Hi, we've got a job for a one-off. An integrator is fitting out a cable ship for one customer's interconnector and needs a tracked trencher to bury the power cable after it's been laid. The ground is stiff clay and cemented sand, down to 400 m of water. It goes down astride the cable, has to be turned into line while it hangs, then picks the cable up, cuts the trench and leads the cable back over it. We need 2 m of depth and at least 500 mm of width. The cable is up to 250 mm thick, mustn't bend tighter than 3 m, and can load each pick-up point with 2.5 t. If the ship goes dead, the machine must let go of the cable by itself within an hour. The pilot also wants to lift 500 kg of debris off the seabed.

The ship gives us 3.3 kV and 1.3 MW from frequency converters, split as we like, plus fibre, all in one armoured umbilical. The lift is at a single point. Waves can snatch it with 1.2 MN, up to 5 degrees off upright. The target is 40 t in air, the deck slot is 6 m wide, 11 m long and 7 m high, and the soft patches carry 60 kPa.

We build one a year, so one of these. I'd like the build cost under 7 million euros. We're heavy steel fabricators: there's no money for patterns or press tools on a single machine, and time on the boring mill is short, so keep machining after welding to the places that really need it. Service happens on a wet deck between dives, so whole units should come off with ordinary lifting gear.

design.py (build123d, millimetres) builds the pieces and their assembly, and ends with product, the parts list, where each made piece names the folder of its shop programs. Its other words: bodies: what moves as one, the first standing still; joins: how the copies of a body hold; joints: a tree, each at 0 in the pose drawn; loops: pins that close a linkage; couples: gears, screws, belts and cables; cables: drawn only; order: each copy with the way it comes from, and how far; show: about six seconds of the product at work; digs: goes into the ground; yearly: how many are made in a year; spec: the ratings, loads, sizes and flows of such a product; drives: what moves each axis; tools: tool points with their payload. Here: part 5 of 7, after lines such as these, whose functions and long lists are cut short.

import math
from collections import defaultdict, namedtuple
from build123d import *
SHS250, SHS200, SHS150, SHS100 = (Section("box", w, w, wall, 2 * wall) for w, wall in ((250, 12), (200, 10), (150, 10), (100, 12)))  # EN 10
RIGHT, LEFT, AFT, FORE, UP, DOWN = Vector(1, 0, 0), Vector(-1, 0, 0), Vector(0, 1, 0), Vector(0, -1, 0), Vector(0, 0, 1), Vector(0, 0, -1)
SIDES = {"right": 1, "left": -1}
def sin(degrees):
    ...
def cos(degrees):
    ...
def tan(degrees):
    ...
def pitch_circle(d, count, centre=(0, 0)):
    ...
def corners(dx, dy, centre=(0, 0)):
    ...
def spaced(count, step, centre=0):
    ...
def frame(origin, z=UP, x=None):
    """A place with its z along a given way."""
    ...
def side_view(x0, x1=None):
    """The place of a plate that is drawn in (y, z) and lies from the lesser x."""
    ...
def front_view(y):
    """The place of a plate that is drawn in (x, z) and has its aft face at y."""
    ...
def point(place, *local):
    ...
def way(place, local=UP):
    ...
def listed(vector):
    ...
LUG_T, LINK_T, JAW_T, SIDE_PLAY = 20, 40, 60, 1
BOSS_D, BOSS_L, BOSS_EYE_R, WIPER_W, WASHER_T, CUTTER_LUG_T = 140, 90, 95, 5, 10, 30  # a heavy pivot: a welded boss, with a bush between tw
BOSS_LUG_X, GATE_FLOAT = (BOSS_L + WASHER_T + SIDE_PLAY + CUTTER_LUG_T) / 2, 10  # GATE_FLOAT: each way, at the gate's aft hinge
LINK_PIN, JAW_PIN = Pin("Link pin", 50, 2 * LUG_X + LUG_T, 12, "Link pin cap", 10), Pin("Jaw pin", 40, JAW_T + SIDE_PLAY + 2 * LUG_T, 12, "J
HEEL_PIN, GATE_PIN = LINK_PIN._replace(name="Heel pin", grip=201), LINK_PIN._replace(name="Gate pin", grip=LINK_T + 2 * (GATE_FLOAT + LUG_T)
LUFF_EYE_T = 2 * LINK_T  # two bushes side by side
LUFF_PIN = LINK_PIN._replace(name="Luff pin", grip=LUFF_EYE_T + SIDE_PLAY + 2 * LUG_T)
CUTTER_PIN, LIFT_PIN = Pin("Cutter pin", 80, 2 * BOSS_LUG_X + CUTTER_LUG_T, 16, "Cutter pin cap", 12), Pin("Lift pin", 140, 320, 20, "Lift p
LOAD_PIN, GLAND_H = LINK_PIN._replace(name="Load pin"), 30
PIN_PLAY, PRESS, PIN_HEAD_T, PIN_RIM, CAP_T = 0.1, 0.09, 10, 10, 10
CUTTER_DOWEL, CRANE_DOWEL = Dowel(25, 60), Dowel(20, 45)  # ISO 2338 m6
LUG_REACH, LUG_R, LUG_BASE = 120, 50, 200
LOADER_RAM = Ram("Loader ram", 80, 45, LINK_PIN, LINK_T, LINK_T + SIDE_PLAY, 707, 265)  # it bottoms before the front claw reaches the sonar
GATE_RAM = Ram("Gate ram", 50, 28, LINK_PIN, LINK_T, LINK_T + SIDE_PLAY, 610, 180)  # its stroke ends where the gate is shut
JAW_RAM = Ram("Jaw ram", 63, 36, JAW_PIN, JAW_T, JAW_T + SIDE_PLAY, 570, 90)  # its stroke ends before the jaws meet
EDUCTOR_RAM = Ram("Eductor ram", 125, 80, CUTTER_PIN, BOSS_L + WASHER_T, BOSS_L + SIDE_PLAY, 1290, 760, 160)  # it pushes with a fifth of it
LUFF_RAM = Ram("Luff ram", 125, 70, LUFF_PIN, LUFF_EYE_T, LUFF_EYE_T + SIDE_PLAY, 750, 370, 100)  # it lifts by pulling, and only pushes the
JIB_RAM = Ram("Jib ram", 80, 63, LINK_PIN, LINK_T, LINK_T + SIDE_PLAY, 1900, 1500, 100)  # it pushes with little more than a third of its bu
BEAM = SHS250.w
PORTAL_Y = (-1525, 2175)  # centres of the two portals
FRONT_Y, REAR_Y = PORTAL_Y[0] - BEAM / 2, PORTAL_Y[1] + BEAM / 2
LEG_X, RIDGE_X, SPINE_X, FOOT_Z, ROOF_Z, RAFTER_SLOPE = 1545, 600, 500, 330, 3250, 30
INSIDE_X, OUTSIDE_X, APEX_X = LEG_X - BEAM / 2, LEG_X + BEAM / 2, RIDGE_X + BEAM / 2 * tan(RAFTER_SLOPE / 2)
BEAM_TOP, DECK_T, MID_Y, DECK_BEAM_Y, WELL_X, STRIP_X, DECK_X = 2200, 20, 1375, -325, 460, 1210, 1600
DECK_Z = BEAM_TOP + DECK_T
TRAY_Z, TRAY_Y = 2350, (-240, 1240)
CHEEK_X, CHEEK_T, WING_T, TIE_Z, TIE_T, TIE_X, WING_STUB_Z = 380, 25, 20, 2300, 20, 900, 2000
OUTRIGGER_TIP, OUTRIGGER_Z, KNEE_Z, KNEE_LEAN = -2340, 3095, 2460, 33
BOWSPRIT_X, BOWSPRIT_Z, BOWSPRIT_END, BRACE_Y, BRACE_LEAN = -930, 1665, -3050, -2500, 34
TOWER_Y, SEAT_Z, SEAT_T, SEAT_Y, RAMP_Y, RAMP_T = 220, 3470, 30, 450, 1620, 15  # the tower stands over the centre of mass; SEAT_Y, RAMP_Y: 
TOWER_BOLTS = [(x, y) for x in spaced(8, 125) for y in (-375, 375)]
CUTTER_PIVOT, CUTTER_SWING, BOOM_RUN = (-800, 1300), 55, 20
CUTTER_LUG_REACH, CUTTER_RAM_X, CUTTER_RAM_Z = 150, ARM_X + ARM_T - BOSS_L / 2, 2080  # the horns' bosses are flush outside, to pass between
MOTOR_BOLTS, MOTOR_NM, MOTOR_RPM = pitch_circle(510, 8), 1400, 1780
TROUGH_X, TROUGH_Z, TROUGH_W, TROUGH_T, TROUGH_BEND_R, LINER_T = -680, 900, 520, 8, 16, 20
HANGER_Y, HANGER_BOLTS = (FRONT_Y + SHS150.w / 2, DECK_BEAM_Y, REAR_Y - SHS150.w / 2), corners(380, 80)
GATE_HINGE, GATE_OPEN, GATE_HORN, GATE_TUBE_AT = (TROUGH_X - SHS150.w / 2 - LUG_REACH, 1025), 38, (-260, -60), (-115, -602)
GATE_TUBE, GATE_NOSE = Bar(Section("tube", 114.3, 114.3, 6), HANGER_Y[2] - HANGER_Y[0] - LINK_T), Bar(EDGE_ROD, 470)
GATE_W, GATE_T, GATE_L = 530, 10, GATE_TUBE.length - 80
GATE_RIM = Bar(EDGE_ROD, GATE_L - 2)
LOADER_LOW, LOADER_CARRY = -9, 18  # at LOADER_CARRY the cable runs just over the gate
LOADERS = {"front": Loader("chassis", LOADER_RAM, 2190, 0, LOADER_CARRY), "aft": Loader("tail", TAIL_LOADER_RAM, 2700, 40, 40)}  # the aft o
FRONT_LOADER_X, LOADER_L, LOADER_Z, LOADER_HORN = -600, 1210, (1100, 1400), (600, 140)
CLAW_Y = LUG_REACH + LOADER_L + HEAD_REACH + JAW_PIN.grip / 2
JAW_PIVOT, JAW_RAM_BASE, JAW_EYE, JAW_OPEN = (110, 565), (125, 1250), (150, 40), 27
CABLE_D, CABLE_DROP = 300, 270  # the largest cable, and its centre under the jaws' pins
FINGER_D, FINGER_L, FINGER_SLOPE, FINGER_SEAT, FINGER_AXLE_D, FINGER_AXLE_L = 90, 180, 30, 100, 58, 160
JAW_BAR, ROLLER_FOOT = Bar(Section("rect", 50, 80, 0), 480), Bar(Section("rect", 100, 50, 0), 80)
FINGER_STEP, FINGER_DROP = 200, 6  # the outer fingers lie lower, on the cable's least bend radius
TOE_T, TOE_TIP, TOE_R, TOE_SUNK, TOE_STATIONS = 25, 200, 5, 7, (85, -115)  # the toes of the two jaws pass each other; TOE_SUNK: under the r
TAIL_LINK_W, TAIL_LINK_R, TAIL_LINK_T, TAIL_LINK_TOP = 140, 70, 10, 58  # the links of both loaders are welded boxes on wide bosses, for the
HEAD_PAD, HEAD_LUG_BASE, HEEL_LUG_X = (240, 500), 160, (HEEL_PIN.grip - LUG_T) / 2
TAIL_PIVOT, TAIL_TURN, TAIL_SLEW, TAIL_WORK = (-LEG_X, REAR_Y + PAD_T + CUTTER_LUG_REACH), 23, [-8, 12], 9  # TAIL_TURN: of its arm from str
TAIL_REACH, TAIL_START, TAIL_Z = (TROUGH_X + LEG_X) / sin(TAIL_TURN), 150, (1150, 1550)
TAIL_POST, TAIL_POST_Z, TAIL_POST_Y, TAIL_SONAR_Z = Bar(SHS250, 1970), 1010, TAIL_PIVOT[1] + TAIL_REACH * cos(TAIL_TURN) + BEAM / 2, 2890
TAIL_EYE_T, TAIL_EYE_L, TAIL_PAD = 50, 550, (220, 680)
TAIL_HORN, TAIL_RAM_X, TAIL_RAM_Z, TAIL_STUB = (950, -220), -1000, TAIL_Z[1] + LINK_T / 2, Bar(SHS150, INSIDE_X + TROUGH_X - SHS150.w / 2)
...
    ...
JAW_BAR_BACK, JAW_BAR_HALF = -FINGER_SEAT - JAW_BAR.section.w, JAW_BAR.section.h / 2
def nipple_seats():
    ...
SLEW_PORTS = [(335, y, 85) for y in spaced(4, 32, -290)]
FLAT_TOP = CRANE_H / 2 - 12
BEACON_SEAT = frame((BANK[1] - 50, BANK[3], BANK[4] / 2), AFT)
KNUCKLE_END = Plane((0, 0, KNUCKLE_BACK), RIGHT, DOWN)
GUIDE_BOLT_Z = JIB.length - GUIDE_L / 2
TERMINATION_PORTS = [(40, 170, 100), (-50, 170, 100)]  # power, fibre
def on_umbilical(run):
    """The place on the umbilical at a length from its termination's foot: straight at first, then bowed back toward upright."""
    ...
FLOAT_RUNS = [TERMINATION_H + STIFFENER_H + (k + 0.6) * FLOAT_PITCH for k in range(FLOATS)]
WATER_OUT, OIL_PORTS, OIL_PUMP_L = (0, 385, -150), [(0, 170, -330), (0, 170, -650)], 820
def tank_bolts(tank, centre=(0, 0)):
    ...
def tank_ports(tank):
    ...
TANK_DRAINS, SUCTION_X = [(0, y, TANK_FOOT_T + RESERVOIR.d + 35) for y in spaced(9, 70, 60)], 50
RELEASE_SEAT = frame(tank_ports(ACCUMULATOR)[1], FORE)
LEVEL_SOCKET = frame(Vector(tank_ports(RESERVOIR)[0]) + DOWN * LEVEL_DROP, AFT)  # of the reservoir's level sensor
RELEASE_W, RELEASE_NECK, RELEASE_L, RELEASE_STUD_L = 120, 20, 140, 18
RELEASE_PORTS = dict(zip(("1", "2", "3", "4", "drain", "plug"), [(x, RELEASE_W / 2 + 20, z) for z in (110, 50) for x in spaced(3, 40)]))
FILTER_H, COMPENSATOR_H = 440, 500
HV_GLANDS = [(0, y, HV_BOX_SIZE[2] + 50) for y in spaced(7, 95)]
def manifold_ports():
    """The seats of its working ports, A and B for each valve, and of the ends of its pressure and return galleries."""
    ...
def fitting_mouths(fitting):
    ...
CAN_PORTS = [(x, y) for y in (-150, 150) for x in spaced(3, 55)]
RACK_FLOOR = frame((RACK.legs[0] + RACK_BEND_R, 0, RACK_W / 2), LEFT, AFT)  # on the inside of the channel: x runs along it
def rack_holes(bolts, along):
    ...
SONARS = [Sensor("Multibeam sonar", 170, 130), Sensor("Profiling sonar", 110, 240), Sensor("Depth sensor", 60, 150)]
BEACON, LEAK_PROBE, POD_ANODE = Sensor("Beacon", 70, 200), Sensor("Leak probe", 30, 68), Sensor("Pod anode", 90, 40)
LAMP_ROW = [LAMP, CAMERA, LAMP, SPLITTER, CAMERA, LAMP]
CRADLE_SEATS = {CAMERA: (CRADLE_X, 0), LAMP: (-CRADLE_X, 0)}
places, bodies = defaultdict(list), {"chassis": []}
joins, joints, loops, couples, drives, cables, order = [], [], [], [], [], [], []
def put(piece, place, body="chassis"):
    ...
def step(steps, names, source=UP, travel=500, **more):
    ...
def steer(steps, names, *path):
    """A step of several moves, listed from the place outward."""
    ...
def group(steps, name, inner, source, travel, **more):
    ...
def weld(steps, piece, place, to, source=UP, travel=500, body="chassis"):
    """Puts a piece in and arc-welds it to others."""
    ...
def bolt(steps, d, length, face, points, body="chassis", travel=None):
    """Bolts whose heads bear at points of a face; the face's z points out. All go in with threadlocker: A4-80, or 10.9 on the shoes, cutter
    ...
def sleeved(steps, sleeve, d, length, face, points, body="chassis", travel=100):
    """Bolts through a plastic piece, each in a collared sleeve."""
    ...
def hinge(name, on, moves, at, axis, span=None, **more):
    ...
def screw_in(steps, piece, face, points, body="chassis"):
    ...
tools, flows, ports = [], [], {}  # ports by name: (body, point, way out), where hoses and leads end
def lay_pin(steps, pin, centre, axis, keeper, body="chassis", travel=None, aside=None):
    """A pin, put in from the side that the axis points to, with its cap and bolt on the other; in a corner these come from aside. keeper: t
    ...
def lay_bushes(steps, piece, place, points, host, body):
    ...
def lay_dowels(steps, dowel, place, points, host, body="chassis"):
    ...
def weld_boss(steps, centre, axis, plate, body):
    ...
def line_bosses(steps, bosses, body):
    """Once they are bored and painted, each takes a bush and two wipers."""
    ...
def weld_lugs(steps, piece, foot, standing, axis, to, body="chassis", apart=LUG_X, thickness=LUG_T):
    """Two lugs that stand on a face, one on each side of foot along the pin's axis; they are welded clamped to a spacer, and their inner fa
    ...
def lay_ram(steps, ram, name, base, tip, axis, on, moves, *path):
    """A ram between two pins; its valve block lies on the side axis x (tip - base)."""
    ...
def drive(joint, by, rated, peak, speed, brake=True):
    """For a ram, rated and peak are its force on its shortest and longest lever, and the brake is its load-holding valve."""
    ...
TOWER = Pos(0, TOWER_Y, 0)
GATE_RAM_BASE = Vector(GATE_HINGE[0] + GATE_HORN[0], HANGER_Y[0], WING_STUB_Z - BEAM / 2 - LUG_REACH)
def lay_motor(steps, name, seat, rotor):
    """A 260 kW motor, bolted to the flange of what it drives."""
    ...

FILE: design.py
def lay_gate():
    steps, body, (x, z) = [], "gate", GATE_HINGE
    axis = Pos(x + GATE_TUBE_AT[0], (HANGER_Y[0] + HANGER_Y[2]) / 2, z + GATE_TUBE_AT[1])
    tube = step(steps, put("Gate tube", axis * frame((0, -GATE_TUBE.length / 2, 0), AFT), body))
    deck, r = axis * Pos(-GATE_T, 0, GATE_TUBE.section.w / 2), GATE_NOSE.section.w / 2
    floor = weld(steps, "Gate floor", deck, [tube], body=body)
    beyond = math.sqrt(r ** 2 - (r - GATE_T) ** 2)  # the bars are flush with the floor, so that the cable meets no edge
    weld(steps, "Gate rim", deck * frame((GATE_W + beyond, -GATE_RIM.length / 2, GATE_T - r), AFT), [floor], RIGHT, body=body)
    for s in (1, -1):
        weld(steps, "Gate nose", deck * frame((GATE_W + r - GATE_NOSE.length, s * (GATE_L / 2 + beyond), GATE_T - r), RIGHT), [floor], AFT * s, body=body)
    for piece, y, out, eyes in (("Gate lever", HANGER_Y[0], FORE, [GATE_HORN]), ("Gate cheek", HANGER_Y[2], AFT, [])):
        place = Pos(x, y, z) * front_view(LINK_T / 2)
        lay_bushes(steps, "Link bush", place, [(0, 0), *eyes], weld(steps, piece, place, [tube], out, body=body), body)
    order.append({"group": body, "steps": steps})
    steer(order, [f"@{body}"], LEFT * 160, DOWN * 900)
    for pin, y, out in zip((LINK_PIN, GATE_PIN), HANGER_Y[::2], (FORE, AFT)):  # the front hinge locates, and the aft one floats
        lay_pin(order, pin, Vector(x, y, z), out, RIGHT, aside=-out * 200 + LEFT * 300)
    hinge(body, "chassis", body, Vector(x, 0, z), AFT, [0, GATE_OPEN])
    tip = Vector(x + GATE_HORN[0], HANGER_Y[0], z + GATE_HORN[1])
    ram, rod = lay_ram(order, GATE_RAM, "gate ram", GATE_RAM_BASE, tip, FORE, "chassis", body, LEFT * 112, AFT * 400)
    lay_pin(order, LINK_PIN, GATE_RAM_BASE, AFT, UP)
    lay_pin(order, LINK_PIN, tip, AFT, GATE_RAM_BASE - tip, rod)
    drive(body, ram, ram_push(GATE_RAM) * 0.23, ram_push(GATE_RAM) * 0.26, 6)


WALLS = {"front": Pos(FRONT_LOADER_X, FRONT_Y - WING_T, 0) * Rot(0, 0, 180), "aft": Pos(TROUGH_X, TAIL_POST_Y + BEAM / 2, 0)}
TAIL = Pos(*TAIL_PIVOT) * Rot(0, 0, 90 - TAIL_TURN)  # x runs along its arm
TAIL_EYE_Z = (TAIL_Z[0] - TAIL_EYE_T, TAIL_Z[1])
TAIL_PINS = [point(TAIL, 0, 0, z + (TAIL_EYE_T + SIDE_PLAY - WASHER_T) / 2) for z in TAIL_EYE_Z]
TAIL_RAM_BASE = Vector(TAIL_RAM_X, REAR_Y + LUG_REACH, TAIL_RAM_Z)


def weld_loader_lugs(steps, end, host):
    loader = LOADERS[end]
    for piece, z, pin in (("Wall lug", sum(LOADER_Z) / 2, HEEL_PIN), ("Ram lug", loader.ram_z, LOAD_PIN)):
        weld_lugs(steps, piece, point(WALLS[end], 0, 0, z), way(WALLS[end], AFT), RIGHT, [host], loader.on, (pin.grip - LUG_T) / 2)


def weld_loader_mounts():
    weld_loader_lugs(order, "front", chassis["front wall"])
    leg, hanger = chassis["rear left leg"], chassis["aft hanger"]
    pad = weld(order, "Tail pad", frame((-LEG_X, REAR_Y, (TAIL_PINS[0].Z + TAIL_PINS[1].Z) / 2), AFT), [leg], AFT)
    for pin in TAIL_PINS:
        weld_lugs(order, "Cutter ram lug", pin + FORE * CUTTER_LUG_REACH, AFT, UP, [pad], apart=BOSS_LUG_X, thickness=CUTTER_LUG_T)
    stub = weld(order, "Tail stub", frame((-INSIDE_X, HANGER_Y[2], TAIL_RAM_Z), RIGHT, UP), [leg, hanger], AFT)
    weld_lugs(order, "Ram lug", TAIL_RAM_BASE + FORE * LUG_REACH, AFT, UP, [stub])

    top = TROUGH_Z + WING_T - FAIRLEAD_WEB_T
    beam = weld(order, "Fairlead beam", frame((TROUGH_X, REAR_Y, TROUGH_Z + WING_T + SHS150.w / 2), AFT), [hanger], AFT)
    web = weld(order, "Fairlead web", Pos(0, 0, top), [beam], DOWN)
    weld(order, "Fairlead wall", Pos(*FAIRLEAD_CENTRE) * Rot(0, 0, FAIRLEAD_LEAD) * frame((-CABLE_BEND_R - FAIRLEAD.t, -FAIRLEAD.legs[0], top - FAIRLEAD.width), RIGHT, AFT), [web], DOWN, 300)


def lay_tail():
    steps, body = [], "tail"
    arm = step(steps, put("Tail arm", TAIL * frame((TAIL_START, 0, sum(TAIL_Z) / 2), RIGHT), body))
    post = weld(steps, "Tail post", Pos(TROUGH_X, TAIL_POST_Y, TAIL_POST_Z), [arm], AFT, body=body)
    weld_loader_lugs(steps, "aft", post)
    eyes = {z: weld(steps, "Tail eye", TAIL * Pos(0, 0, z), [arm], source, body=body) for z, source in zip(TAIL_EYE_Z, (DOWN, UP))}
    bosses = [weld_boss(steps, point(TAIL, 0, 0, z + TAIL_EYE_T / 2), source, eyes[z], body) for z, source in zip(TAIL_EYE_Z, (DOWN, UP))]
    place = TAIL * Pos(0, 0, TAIL_Z[1])
    lay_bushes(steps, "Link bush", place, [TAIL_HORN], weld(steps, "Tail horn", place, [arm], body=body), body)
    line_bosses(steps, bosses, body)
    sonar = WALLS["aft"] * frame((0, 0, TAIL_SONAR_Z), AFT)  # it scans the trench and the cable in it
    screw_in(steps, "Profiling sonar", sonar, [(0, 0)], body)
    ports["tail sonar"] = (body, point(sonar, 6 - SONARS[1].d / 2, 0, 40), LEFT)
    group(order, body, steps, AFT, 2500)
    for pin, z in zip(TAIL_PINS, TAIL_EYE_Z):
        step(order, put("Thrust washer", TAIL * Pos(0, 0, z + (TAIL_EYE_T - BOSS_L) / 2 - WASHER_T)), LEFT, 200)
        lay_pin(order, CUTTER_PIN, pin, UP, FORE)
    # The controller slews it only while the eductor is down, and swings the eductor only while it is at 0.
    hinge("tail slew", "chassis", body, TAIL_PINS[0], DOWN, TAIL_SLEW, after={"cutter swing": CUTTER_SWING, "eductor swing": EDUCTOR_WORK})
    tip = point(TAIL, *TAIL_HORN, TAIL_RAM_Z)
    ram, rod = lay_ram(order, LOADER_RAM, "tail ram", TAIL_RAM_BASE, tip, UP, "chassis", body, RIGHT * 180, UP * 400)
    lay_pin(order, LINK_PIN, TAIL_RAM_BASE, UP, FORE)
    lay_pin(order, LINK_PIN, tip, UP, TAIL_RAM_BASE - tip, rod)
    drive("tail slew", ram, ram_pull(LOADER_RAM) * 0.52, ram_pull(LOADER_RAM) * 0.54, 1)


def lay_jaw(steps, jaw, place, side_rollers):
    """Three rollers carry the cable, and two toes scoop it up; on the tail two upright rollers take its side pull."""
    plate, out = step(steps, put("Jaw", place, jaw)), way(place * jaw_place(0, 0, 0), RIGHT)
    bar = weld(steps, "Jaw bar", place * jaw_place(JAW_BAR_BACK + JAW_BAR.section.w / 2, 0, -JAW_BAR.length / 2), [plate], out, 100, jaw)
    for station in TOE_STATIONS:
        weld(steps, "Jaw toe", place * jaw_place(0, 0, station - TOE_T / 2), [bar], out, 100, jaw)
    seats = [(place * jaw_place(-FINGER_SEAT, FINGER_DROP * abs(k), FINGER_STEP * k) * Rot(0, 90, 0), bar) for k in (-1, 0, 1)]
    for station in spaced(2, 2 * FINGER_STEP) * side_rollers:
        top = place * jaw_place(JAW_BAR_BACK - ROLLER_FOOT.section.w / 2, -JAW_BAR_HALF, station)
        seats.append((top * Rot(90, 0, 0), weld(steps, "Roller foot", top * Pos(0, ROLLER_FOOT.section.h / 2, -ROLLER_FOOT.length / 2), [bar], -out, 100, jaw)))
    for seat, host in seats:
        weld(steps, "Finger axle", seat, [host], way(seat), 100, jaw)
    lay_bushes(steps, "Jaw bush", place, [(0, 0), JAW_EYE], plate, jaw)
    for k, (seat, _) in enumerate(seats, 1):
        roller = f"{jaw} roller {k}"
        step(steps, put("Finger roller", seat * Pos(0, 0, 0.5), roller), way(seat), 200)
        step(steps, put(LINK_PIN.cap, seat * Pos(0, 0, FINGER_AXLE_L), jaw), way(seat), 100)
        bolt(steps, 12, 30, seat * Pos(0, 0, FINGER_AXLE_L + CAP_T), [(0, 0)], jaw)
        hinge(roller, jaw, roller, seat.position, way(seat))


def head_place(end):
    """The wall's place, carried along with the loader's head from where its links are level."""
    return WALLS[end] * Pos(0, LOADER_L * (cos(LOADERS[end].rise) - 1), LOADER_L * sin(LOADERS[end].rise))


def lay_box_link(steps, middle, horn, body):
    across, eye = way(middle), middle * Pos(0, 0, -LINK_T / 2)
    side = step(steps, put("Tail link side", middle * Pos(0, 0, -TAIL_LINK_W / 2), body))
    flats = [weld(steps, "Tail link flat", middle * frame((0, y, 0), AFT), [side], across, body=body) for y in (-TAIL_LINK_TOP, TAIL_LINK_TOP - TAIL_LINK_T)]
    near = weld(steps, "Tail link side", middle * Pos(0, 0, TAIL_LINK_W / 2 - TAIL_LINK_T), flats, across, body=body)
    bosses = {x: weld(steps, "Heel boss", middle * Pos(x, 0, -CRANE_W / 2), [side, near], across, body=body) for x in (0, LOADER_L)}
    if horn:
        lay_bushes(steps, "Link bush", eye, [LOADER_HORN], weld(steps, "Tail link horn", eye, [flats[1]], way(middle, AFT), body=body), body)
    for x, boss in bosses.items():
        for turn in (0, 180):
            lay_bushes(steps, "Link bush", middle * Rot(turn, 0, 0) * Pos(0, 0, CRANE_W / 2 - LINK_T), [(x, 0)], boss, body)


def lay_loader(end):
    wall, risen, (on, lift_ram, ram_z, rise, top), steps = WALLS[end], head_place(end), LOADERS[end], []
    across, out = way(wall, RIGHT), way(wall, AFT)
    head, arm, link = (f"{end} loader {part}" for part in ("head", "arm", "link"))
    face = JAW_PIN.grip / 2

    back = step(steps, put("Head plate", risen * front_view(CLAW_Y - face + LUG_T), head))
    web = weld(steps, "Head web", risen * Pos(0, CLAW_Y, 0) * side_view(-LUG_T / 2), [back], out, body=head)
    weld(steps, "Head plate", risen * front_view(CLAW_Y + face), [web], out, body=head)
    pad = weld(steps, "Tail head pad", risen * front_view(CLAW_Y - face), [back], -out, body=head)
    for z in LOADER_Z:
        weld_lugs(steps, "Tail head lug", point(risen, 0, CLAW_Y - face - LUG_T, z), -out, across, [pad], head, HEEL_LUG_X)
    for hand, turn in (("inner", 0), ("outer", 180)) if across.X > 0 else (("inner", 180), ("outer", 0)):
        jaw, inner = f"{end} {hand} jaw", []
        view = risen * Pos(0, CLAW_Y, 0) * Rot(0, 0, turn) * front_view(0)
        place, axis = view * Pos(*JAW_PIVOT, -JAW_T / 2) * Rot(0, 0, JAW_OPEN), way(view)
        lay_jaw(inner, jaw, place, on == "tail")
        group(steps, jaw, inner, way(view, RIGHT), 400)
        pin, base, tip = point(view, *JAW_PIVOT), point(view, *JAW_RAM_BASE), point(place, *JAW_EYE, JAW_T / 2)
        lay_pin(steps, JAW_PIN, pin, out, way(view, LEFT), head)
        hinge(jaw, head, jaw, pin, -axis, [-5, JAW_OPEN])
        ram, rod = lay_ram(steps, JAW_RAM, f"{jaw} ram", base, tip, axis, head, jaw, way(view, (400, 100, 0)))
        lay_pin(steps, JAW_PIN, base, out, way(view, LEFT), head)
        lay_pin(steps, JAW_PIN, tip, out, base - tip, rod)
        drive(jaw, ram, ram_push(JAW_RAM) * 0.12, ram_push(JAW_RAM) * 0.15, 6)  # the shut jaws cradle the cable, and never squeeze it

    low, high = (point(risen, 0, LUG_REACH + LOADER_L, z) for z in LOADER_Z)
    for body, z, pin in zip((link, arm), LOADER_Z, (low, high)):
        inner, place = [], wall * side_view(0) * Pos(LUG_REACH, z) * Rot(0, 0, rise)
        lay_box_link(inner, place, body == arm, body)
        group(steps, body, inner, -out, 300)
        lay_pin(steps, HEEL_PIN, pin, RIGHT, out, head)
    base, tip = point(wall, 0, LUG_REACH, ram_z), point(place, *LOADER_HORN)
    ram, rod = lay_ram(steps, lift_ram, f"{end} loader ram", base, tip, across, on, arm, UP * 400)
    lay_pin(steps, LINK_PIN, tip, RIGHT, base - tip, rod)
    group(order, f"{end} loader", steps, out, 2000)
    for pin, z in zip((HEEL_PIN, HEEL_PIN, LOAD_PIN), (*LOADER_Z, ram_z)):  # its keeper holds the load pin's measuring axis within 13 degrees of the ram
        lay_pin(order, pin, point(wall, 0, LUG_REACH, z), -across, -out, on)
    ports[f"{end} load pin"] = (on, base - across * (LOAD_PIN.grip / 2 + GLAND_H), -across)

    hinge(f"{end} loader lift", on, arm, point(wall, 0, LUG_REACH, LOADER_Z[1]), across, [LOADER_LOW - rise, top - rise])
    hinge(f"{end} loader level", arm, head, high, across)
    hinge(f"{end} loader follow", on, link, point(wall, 0, LUG_REACH, LOADER_Z[0]), across)
    loops.append({"between": [link, head], "at": listed(low), "axis": listed(across)})
    drive(f"{end} loader lift", ram, ram_pull(lift_ram) * 0.5, ram_pull(lift_ram) * 0.58, 2.4)
    tools.append({"on": back, "at": listed(point(risen, 0, CLAW_Y, JAW_PIVOT[1] - CABLE_DROP)), "payload_kg": 2500})


def lay_hose_end(steps, name, face, body="chassis"):
    step(steps, put("Hose end", face, body), way(face), 60)
    bolt(steps, 16, 40, face * Pos(0, 0, HOSE_FLANGE_T), HOSE_BOLTS, body)
    ports[name] = (body, point(face, 0, 0, HOSE_END_L), way(face))


def weld_eductor_mounts():
    for x in FORK_PIN_X:
        weld_lugs(order, "Eductor lug", Vector(x, PORTAL_Y[1], BEAM_TOP - BEAM), DOWN, RIGHT, [chassis["rear beam"]], apart=BOSS_LUG_X, thickness=CUTTER_LUG_T)
    weld_lugs(order, "Cutter ram lug", Vector(-FORK_X, REAR_Y, EDUCTOR_RAM_Z), AFT, RIGHT, [chassis["rear ridge"]], apart=BOSS_LUG_X, thickness=CUTTER_LUG_T)

def lay_eductor():
    """Water from both pumps enters the collar, and jets up the mixing pipe through the 6 mm gap round the suction pipe's end: 900 m3/h at 16 bar."""
    steps, body, pivot = [], "eductor", Pos(0, *EDUCTOR_PIVOT)
    pipe = pivot * frame((0, *MOUTH), (0, -cos(PIPE_SLOPE), sin(PIPE_SLOPE)), (0, sin(PIPE_SLOPE), cos(PIPE_SLOPE)))
    along = way(pipe)
    yoke = step(steps, put("Yoke", pivot * frame((-YOKE.length / 2, YOKE_Y, 0), RIGHT, along), body))
    arms = {s: weld(steps, "Fork arm", pivot * side_view(s * FORK_X - LINK_T / 2), [yoke], RIGHT * s, body=body) for s in SIDES.values()}
    saddles = [weld(steps, "Collar saddle", pipe * Pos(0, 0, YOKE_AT + s * (SHS200.w + WING_T) / 2 - WING_T / 2) * Rot(0, 0, -90), [yoke], along * s, body=body) for s in (-1, 1)]
    collar = weld(steps, "Jet collar", pipe * Pos(0, 0, COLLAR_AT), saddles, way(pipe, RIGHT), body=body)
    low = weld(steps, "Suction ring", pipe * Pos(0, 0, COLLAR_AT + 10), [collar], -along, body=body)
    suction = weld(steps, "Suction pipe", pipe, [low], -along, body=body)
    weld(steps, "Pipe keel", pivot * side_view(-WING_T / 2), [suction, collar, saddles[0]], way(pipe, LEFT), body=body)
    high = weld(steps, "Mixing ring", pipe * Pos(0, 0, COLLAR_AT + COLLAR.length - 10 - COLLAR_RING_T), [collar], along, body=body)
    mixer = weld(steps, "Mixing pipe", pipe * Pos(0, 0, MIXER_AT), [high], along, body=body)
    bend = pipe * Pos(0, 0, MIXER_AT + MIXER.length) * Rot(0, 0, 180 * (way(pipe, AFT).X < 0))
    elbow = weld(steps, "Pipe elbow", bend, [mixer], along, body=body)
    discharge = frame(point(bend, 0, ELBOW_R, ELBOW_R), RIGHT, UP)
    weld(steps, "Discharge pipe", discharge, [elbow], RIGHT, body=body)
    outlet = listed(point(discharge, 0, 0, DISCHARGE.length - 100))
    flows.append({"of": "water", "bar": 1, "in": listed(point(pipe, 0, 0, 100)), "out": outlet, "bore": 200})
    for side, seat in zip(SIDES, nipple_seats()):
        seat = pipe * Pos(0, 0, COLLAR_AT) * seat * Pos(0, 0, -20)
        nipple = weld(steps, "Hose nipple", seat, [collar], way(seat), body=body)
        weld(steps, "Nipple flange", seat * Pos(0, 0, NIPPLE.length - HOSE_FLANGE_T), [nipple], way(seat), body=body)
        lay_hose_end(steps, f"{side} jet", seat * Pos(0, 0, NIPPLE.length), body)
        flows.append({"of": "water", "bar": WATER_BAR, "in": listed(point(seat, 0, 0, NIPPLE.length - 10)), "out": outlet})
    base, tip = Vector(-FORK_X, REAR_Y + CUTTER_LUG_REACH, EDUCTOR_RAM_Z), point(pivot, -FORK_X, *FORK_HORN)
    bosses = [weld_boss(steps, point(pivot, s * FORK_X, 0, 0), RIGHT * s, arms[s], body) for s in SIDES.values()]
    line_bosses(steps, [*bosses, weld_boss(steps, tip, LEFT, arms[-1], body)], body)
    group(order, "eductor", steps, AFT, 2000)
    step(order, put("Thrust washer", pivot * frame((-FORK_X - (BOSS_L + SIDE_PLAY) / 2, 0, 0), LEFT)), DOWN, 300)
    for x in FORK_PIN_X:
        lay_pin(order, CUTTER_PIN, point(pivot, x, 0, 0), RIGHT, UP, aside=FORE * 500)
    hinge("eductor swing", "chassis", body, pivot.position, LEFT, [0, EDUCTOR_SWING], after={"cutter swing": CUTTER_SWING})
    ram, rod = lay_ram(order, EDUCTOR_RAM, "eductor ram", base, tip, RIGHT, "chassis", body, (AFT + UP) * 400)
    lay_pin(order, CUTTER_PIN, base, LEFT, FORE)
    lay_pin(order, CUTTER_PIN, tip, LEFT, base - tip, rod)
    drive("eductor swing", ram, ram_pull(EDUCTOR_RAM) * 0.39, ram_pull(EDUCTOR_RAM) * 0.71, 2)


def weld_crane_mounts():
    weld(order, "Crane seat", Pos(CRANE_X, PORTAL_Y[1], ROOF_Z), [chassis["rear ridge"], chassis["right spine"]])
    rest = weld(order, "Boom rest", Pos(REST_X, PORTAL_Y[1], ROOF_Z - (REST_X - APEX_X) * tan(RAFTER_SLOPE)), [chassis["rear right rafter"]])
    face = PORTAL_Y[1] - SHS150.w / 2
    spacer = weld(order, "Rest spacer", Pos(REST_X, 0, 0) * front_view(face), [rest], FORE)
    weld(order, "Rest horn", Pos(REST_X, 0, 0) * front_view(face - 12), [spacer], FORE)


CRANE_FOOT = Pos(CRANE_X, PORTAL_Y[1], 0)
CRANE_BOOM = CRANE_FOOT * Pos(0, 0, HEEL_Z) * Rot(0, -CRANE_LUFF, 0)


def lay_union(steps, place, bolted, on, moves):
    """bolted: the face of its housing that the bolts' heads bear on."""
    step(steps, [put("Union housing", place, on), put("Union spindle", place, moves)], way(bolted), 200)
    bolt(steps, 10, 120, bolted, UNION_BOLTS, on, 200)


def lay_crane():
    foot, boom = CRANE_FOOT, CRANE_BOOM
    seat = foot * Pos(0, 0, ROOF_Z + CRANE_SEAT_T)
    slew = step(order, [put("Slew housing", seat), put("Slew ring", seat, "crane column")])
    bolt(order, 16, 50, seat * Pos(0, 0, 25), SLEW_BOLTS, travel=200)
    lay_union(order, seat, seat * Pos(0, 0, UNION_H), "chassis", "crane column")
    # The controller keeps the crane off the funnel and the roof: it slews only luffed up, and luffs only with the jib drawn in and unfolded.
    # The boom is luffed up to slew past its rest and the tower's stays
    hinge("crane slew", "chassis", "crane column", seat.position, UP, [-68, 228], after={"crane luff": LUFF_SWING, "crane extension": EXTENSION_RANGE[0], "crane knuckle": 120})
    drive("crane slew", slew, 8000, 12000, 5)

    steps, body = [], "crane column"
    base = step(steps, put("Column foot", foot * Pos(0, 0, COLUMN_Z - COLUMN_FOOT_T), body))
    back = weld(steps, "Column back", foot * side_view(COLUMN_BACK - 25), [base], body=body)
    weld_lugs(steps, "Ram lug", point(foot, COLUMN_BACK, 0, LUFF_BASE_Z), RIGHT, AFT, [back], body, (LUFF_PIN.grip - LUG_T) / 2)
    for y in (HEEL_PIN.grip / 2, LUG_T - HEEL_PIN.grip / 2):
        weld(steps, "Column cheek", foot * front_view(y), [base, back], body=body)
    group(order, body, steps, UP, 700)
    bolt(order, 16, 45, foot * Pos(0, 0, COLUMN_Z), COLUMN_BOLTS, body, 700)

    steps, body = [], "crane boom"
    side = step(steps, put("Crane side", boom * front_view(CRANE_W / 2), body))
    flats = [weld(steps, "Crane flat", boom * Pos(0, 0, z), [side], FORE, body=body) for z in (-FLAT_TOP, FLAT_TOP - CRANE_FLAT_T)]
    boss = weld(steps, "Heel boss", boom * front_view(CRANE_W / 2), [side], FORE, body=body)
    near = weld(steps, "Crane side", boom * front_view(CRANE_T - CRANE_W / 2), [*flats, boss], FORE, body=body)
    eye = weld(steps, "Luff eye", boom * front_view(LUFF_EYE_T / 2), [flats[1]], body=body)
    pad = boom * front_view(-CRANE_W / 2) * Pos(BANK_X, 0)
    weld(steps, "Bank pad", pad, [near], FORE, body=body)
    for turn in (0, 180):
        lay_bushes(steps, "Link bush", boom * Pos(LUFF_EYE[0], 0, LUFF_EYE[1]) * Rot(0, 0, turn) * front_view(0), [(0, 0)], eye, body)
        lay_bushes(steps, "Link bush", boom * Rot(0, 0, turn) * front_view(LINK_T - CRANE_W / 2), [(0, 0)], boss, body)
    knuckle = boom * frame((CRANE_L, 0, 0), AFT, LEFT)
    lay_dowels(steps, CRANE_DOWEL, knuckle * frame((0, 0, CRANE_T - CRANE_W / 2), DOWN), KNUCKLE_DOWELS, near, body)
    rotary = step(steps, [put("Knuckle housing", knuckle, body), put("Knuckle shaft", knuckle, "crane jib")], FORE, 400)
    bolt(steps, 16, 45, knuckle * Rot(180, 0, 0) * Pos(0, 0, CRANE_W / 2 + KNUCKLE_FLANGE_T), KNUCKLE_BOLTS, body, 400)
    lay_union(steps, knuckle * Pos(0, 0, KNUCKLE_BACK - UNION_H), knuckle * KNUCKLE_END.offset(UNION_H).location, body, "crane jib")
    lay_dowels(steps, CRANE_DOWEL, knuckle * Pos(0, 0, KNUCKLE_OUT + HEEL_PLATE_T - CRANE_DOWEL.length), JIB_DOWELS, rotary[1], "crane jib")
    order.append({"group": body, "steps": steps})
    steer(order, [f"@{body}"], UP * 40, RIGHT * 80, UP * 900)
    lay_pin(order, HEEL_PIN, boom.position, FORE, DOWN, "crane column")
    hinge("crane luff", "crane column", body, boom.position, FORE, [0, LUFF_SWING], after={"crane extension": EXTENSION_RANGE[0], "crane knuckle": 120})
    base, tip = point(foot, COLUMN_BACK + LUG_REACH, 0, LUFF_BASE_Z), point(boom, LUFF_EYE[0], 0, LUFF_EYE[1])
    ram, rod = lay_ram(order, LUFF_RAM, "luff ram", base, tip, FORE, "crane column", body, UP * 400)
    lay_pin(order, LUFF_PIN, base, FORE, LEFT, "crane column")
    lay_pin(order, LUFF_PIN, tip, FORE, base - tip, rod)
    bank = pad * Pos(0, 0, BANK_PAD_T)
    step(order, put("Valve bank", bank, body), FORE, 200)
    bolt(order, 12, 55, bank * Pos(0, 0, 30), BANK_BOLTS, body, 200)
    screw_in(order, "Beacon", bank * BEACON_SEAT, [(0, 0)], body)
    drive("crane luff", ram, ram_pull(LUFF_RAM) * 0.27, ram_pull(LUFF_RAM) * 0.32, 5)  # rated to 50 degrees; above that the lever shortens, and the load's arm with it

    # The jib folds back beside the boom. On it z runs toward the hook, x up and y aft.
    steps, inner, body, tube = [], [], "crane jib", "crane extension"
    jib = boom * frame((CRANE_L, JIB_Y, 0), LEFT, UP)
    heel = step(steps, put("Jib heel", knuckle * Pos(0, 0, KNUCKLE_OUT), body))
    sleeve = weld(steps, "Jib", jib * Pos(0, 0, JIB_START), [heel], AFT, body=body)
    ram_y, eye_z = JIB.section.w / 2 + LUG_REACH, EXTENSION_TIP - 75
    base_z = eye_z + EXTENSION_RANGE[0] - JIB_RAM.closed - 10
    weld_lugs(steps, "Ram lug", point(jib, 0, JIB.section.w / 2, base_z), AFT, way(jib, RIGHT), [sleeve], body)
    tail_z = EXTENSION_TIP - EXTENSION.length
    slider = step(inner, put("Extension", jib * Pos(0, 0, tail_z), tube))
    weld(inner, "Extension tail", jib * Pos(0, 0, tail_z - TAIL_T), [slider], -way(jib), body=tube)
    eye = jib * frame((-LINK_T / 2, EXTENSION.section.w / 2, eye_z), RIGHT, DOWN)
    lay_bushes(inner, "Link bush", eye, [(0, ram_y - EXTENSION.section.w / 2)], weld(inner, "Extension eye", eye, [slider], AFT, body=tube), tube)
    hook = weld(inner, "Hook plate", jib * frame((0, -EXTENSION.section.w / 2 - LUG_T, EXTENSION_TIP), AFT, UP), [slider], FORE, body=tube)
    step(inner, put("Slide guide", jib * Pos(0, 0, JIB_START + JIB.length - GUIDE_L), body), -way(jib), 1100)
    tail = jib * Pos(0, 0, tail_z - TAIL_T) * Rot(180, 0, 0)
    step(inner, put("Slide block", tail, tube), way(tail), 100)
    sleeved(inner, "Slide sleeve", 12, 65, tail * Pos(0, 0, SLIDE_T), TAIL_BOLTS, tube)
    group(steps, tube, inner, way(jib), 1200)
    for s in (1, -1):
        bolt(steps, 12, 16, jib * frame((s * JIB.section.w / 2, 0, JIB_START + GUIDE_BOLT_Z), RIGHT * s), [(0, 0)], body)
    base, tip = point(jib, 0, ram_y, base_z), point(jib, 0, ram_y, eye_z)
    ram, rod = lay_ram(steps, JIB_RAM, "jib ram", base, tip, -way(jib, RIGHT), body, tube, AFT * 400)
    lay_pin(steps, LINK_PIN, base, way(jib, RIGHT), FORE, body)
    lay_pin(steps, LINK_PIN, tip, way(jib, RIGHT), base - tip, rod)
    group(order, body, steps, AFT, 500)
    bolt(order, 20, 55, knuckle * Pos(0, 0, KNUCKLE_OUT + HEEL_PLATE_T), JIB_BOLTS, body, 300)
    hinge("crane knuckle", "crane boom", body, knuckle.position, AFT, [0, KNUCKLE_SWING])
    drive("crane knuckle", rotary, 30000, 30000, 5)
    joints.append({"name": tube, "type": "slide", "on": body, "moves": tube, "at": listed(jib.position), "axis": listed(way(jib)), "range": EXTENSION_RANGE})
    drive(tube, ram, ram_pull(JIB_RAM), ram_push(JIB_RAM), 150)
    tools.append({"on": hook, "at": listed(point(jib, -200, -(EXTENSION.section.w + LUG_T) / 2, EXTENSION_TIP + 30)), "payload_kg": 500})
    ports.update({f"slew {mark}": ("chassis", point(seat, *at), RIGHT) for mark, at in zip(("A", "B", "S", "drain"), SLEW_PORTS)})


def on_rafter(x):
    return ROOF_Z - (abs(x) - APEX_X) * tan(RAFTER_SLOPE)


# Each pad eye: its foot, the member under it, and the funnel's ribs (in degrees from +x) that are stayed to it.
PAD_EYES = [((-1420, PORTAL_Y[0], OUTRIGGER_Z + BEAM / 2), "outrigger", (180, 225)), ((-250, PORTAL_Y[0], ROOF_Z), "front ridge", (225,)), ((250, PORTAL_Y[0], ROOF_Z), "front ridge", (270, 315)),
            ((-1420, PORTAL_Y[1], on_rafter(1420)), "rear left rafter", (135, 180)), ((1420, PORTAL_Y[1], on_rafter(1420)), "rear right rafter", (0, 45)), ((-250, PORTAL_Y[1], ROOF_Z), "rear ridge", (90,))]
STOOL_PLACE = Pos(UMBILICAL_X, PORTAL_Y[0], OUTRIGGER_Z + BEAM / 2 + STOOL.length) * Rot(0, -UMBILICAL_LEAN, 0)


def weld_tower_mounts():
    for foot, member, _ in PAD_EYES:
        place = Pos(*foot) * Rot(0, math.copysign(RAFTER_SLOPE, foot[0]) * ("rafter" in member), 0)
        weld(order, "Pad eye", place * front_view(WING_T / 2), [chassis[member]], way(place))
    stool = weld(order, "Umbilical stool", Pos(UMBILICAL_X, PORTAL_Y[0], OUTRIGGER_Z + BEAM / 2), [chassis["outrigger"]])
    flange = weld(order, "Stool flange", STOOL_PLACE, [stool])
    for side in (STOOL_PLACE, STOOL_PLACE * Rot(0, 0, 180)):
        for x in spaced(2, STOOL_RIB_STEP):
            weld(order, "Stool rib", side * Pos(0, STOOL.section.h / 2) * side_view(x - RIB_T / 2), [stool, flange], way(side, AFT), 100)


def lay_tower():
    steps, floor = [], TOWER * Pos(0, 0, TOWER_Z + TOWER_FLANGE_T)
    flange = step(steps, put("Tower flange", TOWER * Pos(0, 0, TOWER_Z)))
    sides = [weld(steps, "Tower side", floor * side_view(s * (TOWER_W / 2 - 20), s * (TOWER_W / 2 - 20 - TOWER_T)), [flange], UP, 800) for s in SIDES.values()]
    faces = []
    for turn in (0, 180):
        place = floor * Rot(0, 0, turn) * Pos(0, TOWER_T - TOWER_D / 2, 0)
        faces.append(weld(steps, "Tower face", place * front_view(0), [flange, *sides], UP, 800))
        for x in spaced(TOWER_RIBS, TOWER_RIB_STEP):
            weld(steps, "Tower rib", place * Pos(0, -TOWER_T, 0) * side_view(x - RIB_T / 2), [flange, faces[-1]], UP, 800)
        for x in spaced(TOWER_RIBS - 1, TOWER_RIB_STEP):
            weld(steps, "Tower cross rib", place * Pos(x, -TOWER_T, CROSS_RIB_Z), [faces[-1]], way(place, FORE), 100)
    top = weld(steps, "Tower top", floor * Pos(0, 0, TOWER_H), [*sides, *faces])
    tube = weld(steps, "Lift tube", TOWER * Pos(0, 0, NECK_Z), [top])
    turns = [TOWER * Rot(0, 0, 2 * FACET * k) for k in range(FACETS)]
    ribs = [weld(steps, "Funnel rib", turn * front_view(RIB_T / 2), [tube, top], way(turn, RIGHT)) for turn in turns]
    for turn, pair in zip(turns, zip(ribs, ribs[1:] + ribs[:1])):
        turn = turn * Rot(0, 0, FACET)
        for piece, r, z, slope in zip(("Funnel throat", "Funnel petal"), FUNNEL_R, FUNNEL_Z, FUNNEL_SLOPES):
            flat = weld(steps, piece, turn * frame((r, 0, z), (sin(slope), 0, -cos(slope)), AFT), pair, way(turn, RIGHT))
        weld(steps, "Funnel rim", turn * frame((FUNNEL_R[2], -RIM.length / 2, FUNNEL_Z[2] + RIM_TUBE.h / 2), AFT), [flat, *pair])
    head = NECK_Z + LIFT_TUBE.length
    cap = weld(steps, "Lift cap", TOWER * Pos(0, 0, head), [tube])
    weld_lugs(steps, "Lift lug", Vector(0, TOWER_Y, head + LIFT_CAP_T), UP, AFT, [cap], apart=(LIFT_PIN.grip - LIFT_LUG_T) / 2, thickness=LIFT_LUG_T)
    lay_pin(steps, LIFT_PIN, Vector(0, TOWER_Y, head + LIFT_CAP_T + LIFT_EYE_Z), FORE, RIGHT)
    group(order, "lifting tower", steps, UP, 1000)
    bolt(order, 30, 60, floor, TOWER_BOLTS, travel=300)

    foot = STOOL_PLACE * Pos(0, 0, STOOL_T)
    step(order, [put("Umbilical termination", foot), put("Bend stiffener", foot * Pos(0, 0, TERMINATION_H)), put("Umbilical", foot), *[put("Umbilical float", foot * on_umbilical(run)) for run in FLOAT_RUNS]])
    bolt(order, 20, 50, foot * Pos(0, 0, 25), STOOL_BOLTS, travel=350)
    ports.update({f"umbilical {mark}": ("chassis", point(foot, *at), AFT) for mark, at in zip(("power", "fibre"), TERMINATION_PORTS)})


PUMPS = {"oil pump": frame((*OIL_PUMP, DECK_Z + PUMP_H), LEFT, FORE), **{f"{side} pump": frame((s * PUMP_X, PUMP_Y, DECK_Z + PUMP_H), AFT, LEFT) for side, s in SIDES.items()}}
PUMP_FEET = {name: seat * frame((0, -PUMP_H, -PUMP_FOOT_AT), AFT) for name, seat in PUMPS.items()}
PACKS = {f"{side} {end} pack": frame((s * LEG_X, y, BEAM_TOP - BEAM - PACK_MOUNT_T), DOWN, RIGHT * s) for side, s in SIDES.items() for end, y in zip(("front", "aft"), PACK_Y)}
# What each valve works, and through which tails; the jaws and the gate have a shuttle in port B, by which the release valves open them.
PACK_USES = {"right front pack": {"right track": HOSE_TAIL, "bow thruster": HOSE_TAIL, "cutter rams": TWIN_TAIL, "gate": RAM_TAIL},
             "right aft pack": {"slew": RAM_TAIL, "tail": RAM_TAIL, "eductor": RAM_TAIL, "right thruster": HOSE_TAIL},
             "left front pack": {"left track": HOSE_TAIL, "front loader": RAM_TAIL, "front inner jaw": RAM_TAIL, "front outer jaw": RAM_TAIL},
             "left aft pack": {"aft loader": RAM_TAIL, "aft inner jaw": RAM_TAIL, "aft outer jaw": RAM_TAIL, "left thruster": HOSE_TAIL}}
RELEASES = ("jaw", "gate")
LAMP_BARS = {"front lamps": (frame((0, LAMP_STRUT_Y + LAMP_BAR[2] / 2, LAMP_Z), FORE), ("right cheek", "left cheek")), "aft lamps": (frame((850, REAR_Y, BEAM_TOP - BEAM / 2), AFT), ("rear beam",)),
             **{f"{side} lamps": (frame((s * 900, 600, BEAM_TOP), DOWN, AFT), ("deck",)) for side, s in SIDES.items()}}
SONAR_PLACE = frame((BOWSPRIT_X, BOWSPRIT_END, BOWSPRIT_Z), FORE)
AIMS = {"front lamps": ("front camera", -20, 45), "aft lamps": ("aft camera", 20, 25)}


def thruster_pad(name):
    foot = THRUSTERS[name][2]
    return frame(foot, AFT if foot.Y > 0 else FORE)


def weld_power_mounts():
    for seat in PUMPS.values():
        weld(order, "Motor saddle", seat * Pos(0, -PUMP_H, SADDLE_AT), [chassis["deck"]], UP, 300)
    for name, place in PACKS.items():
        weld(order, "Pack mount", place * Pos(0, 0, -PACK_MOUNT_T), [chassis[name.split()[0] + " beam"]], DOWN)
    for side, s in SIDES.items():
        for y in POD_STRAPS:
            weld(order, "Pod shelf", frame((s * OUTSIDE_X, y, SHELF_Z - SHS100.w / 2), RIGHT * s, UP), [chassis[f"{side} beam"]], RIGHT * s)
        weld(order, "Pod guard", Pos(0, POD_GUARD_Y, 0) * Rot(0, 0, 90 - 90 * s) * front_view(WING_T / 2), [chassis[f"{side} beam"]], RIGHT * s)
    for name, (leg, _, _) in THRUSTERS.items():
        weld(order, "Thruster pad", thruster_pad(name), [chassis[leg]], way(thruster_pad(name)))
    bars = [weld(order, "Lamp bar", place, [chassis[m] for m in members], way(place)) for place, members in LAMP_BARS.values()]
    weld(order, "Lamp strut", frame((0, LAMP_STRUT_Y, LAMP_Z + LAMP_BAR[1] / 2), (0, sin(LAMP_STRUT_LEAN), cos(LAMP_STRUT_LEAN)), (0, -cos(LAMP_STRUT_LEAN), sin(LAMP_STRUT_LEAN))), [bars[0], chassis["tie"]], FORE)
    weld(order, "Sonar plate", SONAR_PLACE, [chassis["bowsprit"]], FORE)


def lay_pump(name):
    seat, steps, kind = PUMPS[name], [], "Oil pump" if name == "oil pump" else "Water pump"
    step(steps, [put(f"{kind} casing", seat), put("Oil pump shaft" if name == "oil pump" else "Water pump impeller", seat, name)])
    if kind == "Water pump":
        lay_hose_end(steps, f"{name} outlet", seat * Pos(*WATER_OUT))
    motor = lay_motor(steps, f"{name} motor", seat, name)
    order.append({"group": f"{name} set", "steps": steps})
    steer(order, [f"@{name} set"], *([UP * 20, RIGHT * 370, AFT * 1600] if name == "oil pump" else [UP * 1500]))
    bolt(order, 16, 50, PUMP_FEET[name] * Pos(0, 0, PUMP_FOOT_T), PUMP_BOLTS, travel=700)
    hinge(name, "chassis", name, seat.position, way(seat))
    drive(name, motor, MOTOR_NM, 2 * MOTOR_NM, 6 * MOTOR_RPM, False)


def lay_board(steps, face):
    screw_in(steps, "Standoff", face, BOARD_HOLES)
    step(steps, put("Node board", face * Pos(0, 0, STANDOFF_H)), way(face), 100)
    screw_in(steps, "Board screw", face * Pos(0, 0, STANDOFF_H + BOARD[2]), BOARD_HOLES)


def lay_fitting(steps, fitting, seat, name=None):
    step(steps, put(fitting.name, seat), way(seat), 60)
    for k, at in enumerate(fitting_mouths(fitting) * bool(name)):
        ports[name + "'" * k] = ("chassis", point(seat, *at), way(seat))


CAN_FLOOR = Pos(0, 0, MANIFOLD[2] + 2 * CAN_T + CAN.length)  # its outside
PACK_BOARD = CAN_FLOOR * frame((0, 0, -CAN_T), DOWN, AFT)


def lay_pack(name):
    """A manifold with four valves, and an oil-filled can round them with their driver board on its floor."""
    place, steps, can = PACKS[name], [], []
    face, (work, *ends) = place * Pos(0, 0, MANIFOLD[2]), manifold_ports()
    feed, plugged = sorted(ends, key=lambda end: -abs((place * end[0]).position.Y - sum(PACK_Y) / 2))
    step(steps, put("Manifold", place))
    for k, ((use, tail), y) in enumerate(zip(PACK_USES[name].items(), PACK_VALVES)):
        step(steps, put("Valve", face * Pos(0, y) * Rot(0, 0, VALVE_TURN)), DOWN, 150)
        step(steps, [put("Valve screw", face * Pos(*p, VALVE_GRIP)) for p in [(x, y + across) for x, across in VALVE_BOLTS]], DOWN, VALVE_H + 20)
        for mark, seat in zip("AB", work[2 * k:]):
            lay_fitting(steps, SHUTTLE_TAIL if mark == "B" and use.endswith(RELEASES) else tail, place * seat, f"{use} valve {mark}")
    for mark, open_end, shut_end in zip("PT", feed, plugged):
        lay_fitting(steps, FEED_TAIL, place * open_end, f"{name} {mark}")
        lay_fitting(steps, PORT_PLUG, place * shut_end)
    lay_fitting(steps, BLEED_SCREW, place * BLEED_SEAT)
    step(steps, put("Can O-ring", face * Pos(0, 0, CAN_CORD / 2 - CAN_GROOVE_DEPTH)), DOWN, 300)
    rim, floor = face * Pos(0, 0, CAN_T), place * CAN_FLOOR
    wall = weld(can, "Can", rim, [step(can, put("Can flange", face))], DOWN)
    weld(can, "Can floor", floor * Pos(0, 0, -CAN_T), [wall], DOWN)
    lay_board(can, place * PACK_BOARD)
    for mark, at in zip(("1", "2", "3", "4", "plug", "oil"), CAN_PORTS):
        lay_fitting(can, OIL_TAIL if mark == "oil" else CONNECTOR, floor * Pos(*at), f"{name} {mark}")
    group(steps, f"{name} can", can, DOWN, 300)
    bolt(steps, 8, 25, rim, CAN_BOLTS, travel=450)
    group(order, name, steps, DOWN, 300)
    bolt(order, 12, 180, face, PACK_BOLTS, travel=600)


def lay_oil_supply():
    tray = Pos(0, TANK_Y, TRAY_Z + DECK_T)
    for k, (tank, x) in enumerate(TANKS):
        place = tray * Pos(x, 0)
        steer(order, [put(tank.name, place)], UP * 60, AFT * 2800)
        bolt(order, 16, 35, place * Pos(0, 0, TANK_FOOT_T), tank_bolts(tank), travel=500)
        inlet = point(place, *tank_ports(tank)[1])
        if tank is ACCUMULATOR:
            screw_in(order, "Release valve", place * RELEASE_SEAT, [(0, 0)])
            ports.update({f"release {k} {mark}": ("chassis", point(place * RELEASE_SEAT, *at), UP) for mark, at in RELEASE_PORTS.items()})
            inlet += FORE * RELEASE_L
        ports[f"tank {k}"] = ("chassis", inlet, FORE)
    ports["tank outlet"] = ("chassis", point(tray * Pos(SUCTION_X, 0), *tank_ports(RESERVOIR)[0]), AFT)
    ports["tank level"] = ("chassis", point(tray * LEVEL_SOCKET, 0, 0, CONNECTOR.length), AFT)
    ports.update({f"tank drain {k}": ("chassis", point(tray, *at), UP) for k, at in enumerate(TANK_DRAINS)})
    lay_pump("oil pump")
    ports.update({f"oil pump {k}": ("chassis", point(PUMPS["oil pump"], *at), UP) for k, at in enumerate(OIL_PORTS, 1)})
    ports["oil pump suction"] = ("chassis", point(PUMPS["oil pump"], 150, ports["tank outlet"][1].Z - DECK_Z - PUMP_H, OIL_PORTS[0][2]), FORE)
    ports["oil pump drain"] = ("chassis", point(PUMPS["oil pump"], 150, 100, OIL_PORTS[1][2]), FORE)


def lay_deck():
    for side in SIDES:
        lay_pump(f"{side} pump")
    deck, tie = Pos(0, 0, DECK_Z), Pos(0, 0, TIE_Z + TIE_T)
    for at in FILTERS:
        steer(order, [put("Oil filter", deck * Pos(*at))], UP * 25, AFT * (FILTERS[-1][1] + 60 - at[1]), UP * 1500)
    screw_in(order, "Compensator", deck, DECK_COMPENSATORS)
    for at in TIE_COMPENSATORS:
        steer(order, [put("Compensator", tie * Pos(*at))], UP * 20, FORE * 300, RIGHT * (-at[0] / 2), FORE * 300)
    for k, at in enumerate(FILTERS, 1):
        ports.update({f"filter {k} {n}": ("chassis", point(deck, x, y, FILTER_H), UP) for n, (x, y) in enumerate([at, *pitch_circle(160, 5, at)])})
    for k, place in enumerate(places["Compensator"], 1):
        ports.update({f"compensator {k} {n}": ("chassis", point(place, x, 0, COMPENSATOR_H), UP) for n, x in enumerate(spaced(2, 50), 1)})
    box = deck * Pos(*HV_BOX)
    step(order, put("Junction box", box), UP, 1200)
    bolt(order, 16, 35, box * Pos(0, 0, TANK_FOOT_T), corners(*HV_BOX_BOLTS), travel=500)
    ports.update({f"box {k + 1}": ("chassis", point(box, *at), UP) for k, at in enumerate(HV_GLANDS)})
    ports["box oil"] = ("chassis", point(box, 85, -HV_BOX_SIZE[1] / 2 + 110, HV_BOX_SIZE[2]), UP)
    for name in PACKS:
        lay_pack(name)


POD_UNITS = {"left": ("Transformer", "Insulation monitor", "Power supply", "Fuse unit", None, "Multiplexer"), "right": ("Release timer", "Power supply", "Power supply", "Fuse unit", "Controller", "Gyro")}

POD_FITTINGS = {"left": [MAINS_CONNECTOR, *[CONNECTOR] * 8, FIBRE_PENETRATOR, POWER_PENETRATOR], "right": [MAINS_CONNECTOR, *[CONNECTOR] * 8, TWIN_CONNECTOR, RELEASE_CONNECTOR]}
RACKS = {}


def lay_rack(steps, side, head):
    """head: the inner face of the cap that carries it."""
    inner, foot = [], head * Pos(0, 0, RACK_END_T + RACK_L)
    rack = RACKS[side] = head * frame((0, RACK_T - RACK_DROP, RACK_END_T), AFT, UP)
    channel = step(inner, put("Pod rack", rack * RACK_FLOOR.inverse()))
    weld(inner, "Rack head", head, [channel], AFT)
    weld(inner, "Rack foot", foot, [channel], FORE)
    step(inner, put("Rack runner", foot * Pos(0, 0, RACK_END_T)), FORE, 100)
    sleeved(inner, "Runner sleeve", 8, 35, foot * Pos(0, 0, RACK_END_T + RUNNER_T), RACK_BOLTS)
    group(steps, f"{side} rack", inner, FORE, 100)
    bolt(steps, 8, 30, head * Pos(0, 0, RACK_END_T), RACK_BOLTS, travel=100)
    screw_in(steps, LEAK_PROBE.name, rack * frame((0, 0, -RACK_T), DOWN), [(x, 0) for x in RACK_PROBES])
    for unit, bay in zip(POD_UNITS[side], RACK_BAYS):
        if unit:
            step(steps, put(unit, rack * Pos(bay, 0)))
            bolt(steps, 6, 16, rack * Pos(0, 0, 6), rack_holes(UNIT_BOLTS, bay), travel=250)
    lay_board(steps, rack * Pos(RACK_BOARD, 0))


def lay_pod(side):
    """A one-atmosphere pod: power and fibre on the left, control on the right. On it z runs forward from the tube's aft end."""
    s, steps, inner = SIDES[side], [], []
    pod = frame((s * POD_X, POD_Y + POD_CAP_T + POD_L, POD_Z), FORE)
    tube, seats = step(steps, put("Pod tube", pod * Pos(0, 0, POD_RING_L))), (pod, pod * Pos(0, 0, POD_L) * Rot(0, 180, 0))
    for seat in seats:
        weld(steps, "Pod ring", seat * Rot(180, 0, 0), [tube], -way(seat))
    for piece, seat in zip(("Pod plug cap", "Pod nose cap"), seats):
        inner, outside = [], seat * frame((0, 0, -POD_CAP_T), DOWN, LEFT)
        cap = step(inner, put(piece, seat))
        joins.append([step(inner, put("Pod O-ring", seat * Pos(0, 0, GROOVE_AT + GROOVE_W / 2)), way(seat), 100), cap, "press"])  # stretched into its groove
        if seat is pod:
            for k, (fitting, at) in enumerate(zip(POD_FITTINGS[side], [*POD_PLUGS, POD_POWER]), 1):
                lay_fitting(inner, fitting, outside * Pos(*at), f"{side} pod {k}")
            lay_fitting(inner, RELIEF_VALVE, outside * Pos(*POD_VENT))
            screw_in(inner, POD_ANODE.name, outside, [POD_ANODE_AT])
            lay_rack(inner, side, pod * Pos(0, 0, POD_SPIGOT))
        group(steps, f"{side} {piece.lower()}", inner, way(outside), RACK_L + 250)
        bolt(steps, 10, 55, outside, POD_BOLTS)
    shelves = [frame((s * POD_X, y, SHELF_Z)) for y in POD_STRAPS]
    for shelf in shelves:
        step(order, put("Pod saddle", shelf * front_view(SADDLE_T / 2)), UP, 300)
        sleeved(order, "Saddle sleeve", 12, 45, shelf * Pos(0, 0, SADDLE_EAR), [(x, 0) for x in SADDLE_BOLTS], travel=200)
    order.append({"group": f"{side} pod", "steps": steps})
    steer(order, [f"@{side} pod"], UP * 110, RIGHT * s * 700)
    for shelf in shelves:
        joins.append([step(order, put("Pod strap", shelf * Pos(-STRAP_HALF, -STRAP.width / 2, STRAP_GAP)), UP, 500), tube, "clamp"])
        bolt(order, 12, 25, shelf * Pos(0, 0, STRAP_GAP + STRAP_T), [(x, 0) for x in (-STRAP_BOLT_X, STRAP_BOLT_X)], travel=500)


def on_bar(name):
    """What is screwed straight to a lamp bar; a pan-and-tilt unit takes over a camera and the lamp beside it."""
    return [(sensor, x) for sensor, x in zip(LAMP_ROW, spaced(6, LAMP_STEP)) if name not in AIMS or x not in (PAN_X, PAN_X + LAMP_STEP)]


def lay_pan_tilt(bar, name, pan, tilt):
    foot = frame(point(bar, PAN_X, 0, LAMP_BAR[2]), way(bar), UP.cross(way(bar)))
    head = foot * Pos(0, -TILT_DROP, PAN_OUT) * Rot(0, pan, 0)
    cradle, pans, tilts = head * Rot(tilt, 0, 0), f"{name} pan", f"{name} tilt"
    unit = step(order, [put("Pan base", foot), put("Pan head", head, pans), put("Tilt cradle", cradle, tilts)], way(foot), 100)
    bolt(order, 10, 25, foot * Pos(0, 0, PAN_FOOT_T), PAN_BOLTS, travel=350)
    for sensor, at in CRADLE_SEATS.items():
        screw_in(order, sensor.name, cradle * Pos(0, 0, -CRADLE_BACK), [at], tilts)
    hinge(pans, "chassis", pans, head.position, UP, [-PAN_SWING - pan, PAN_SWING - pan])
    hinge(tilts, pans, tilts, head.position, way(head, RIGHT), [end - tilt for end in TILT_RANGE])
    drive(pans, unit[:2], 14, 20, 20)
    drive(tilts, unit[1:], 14, 20, 20)
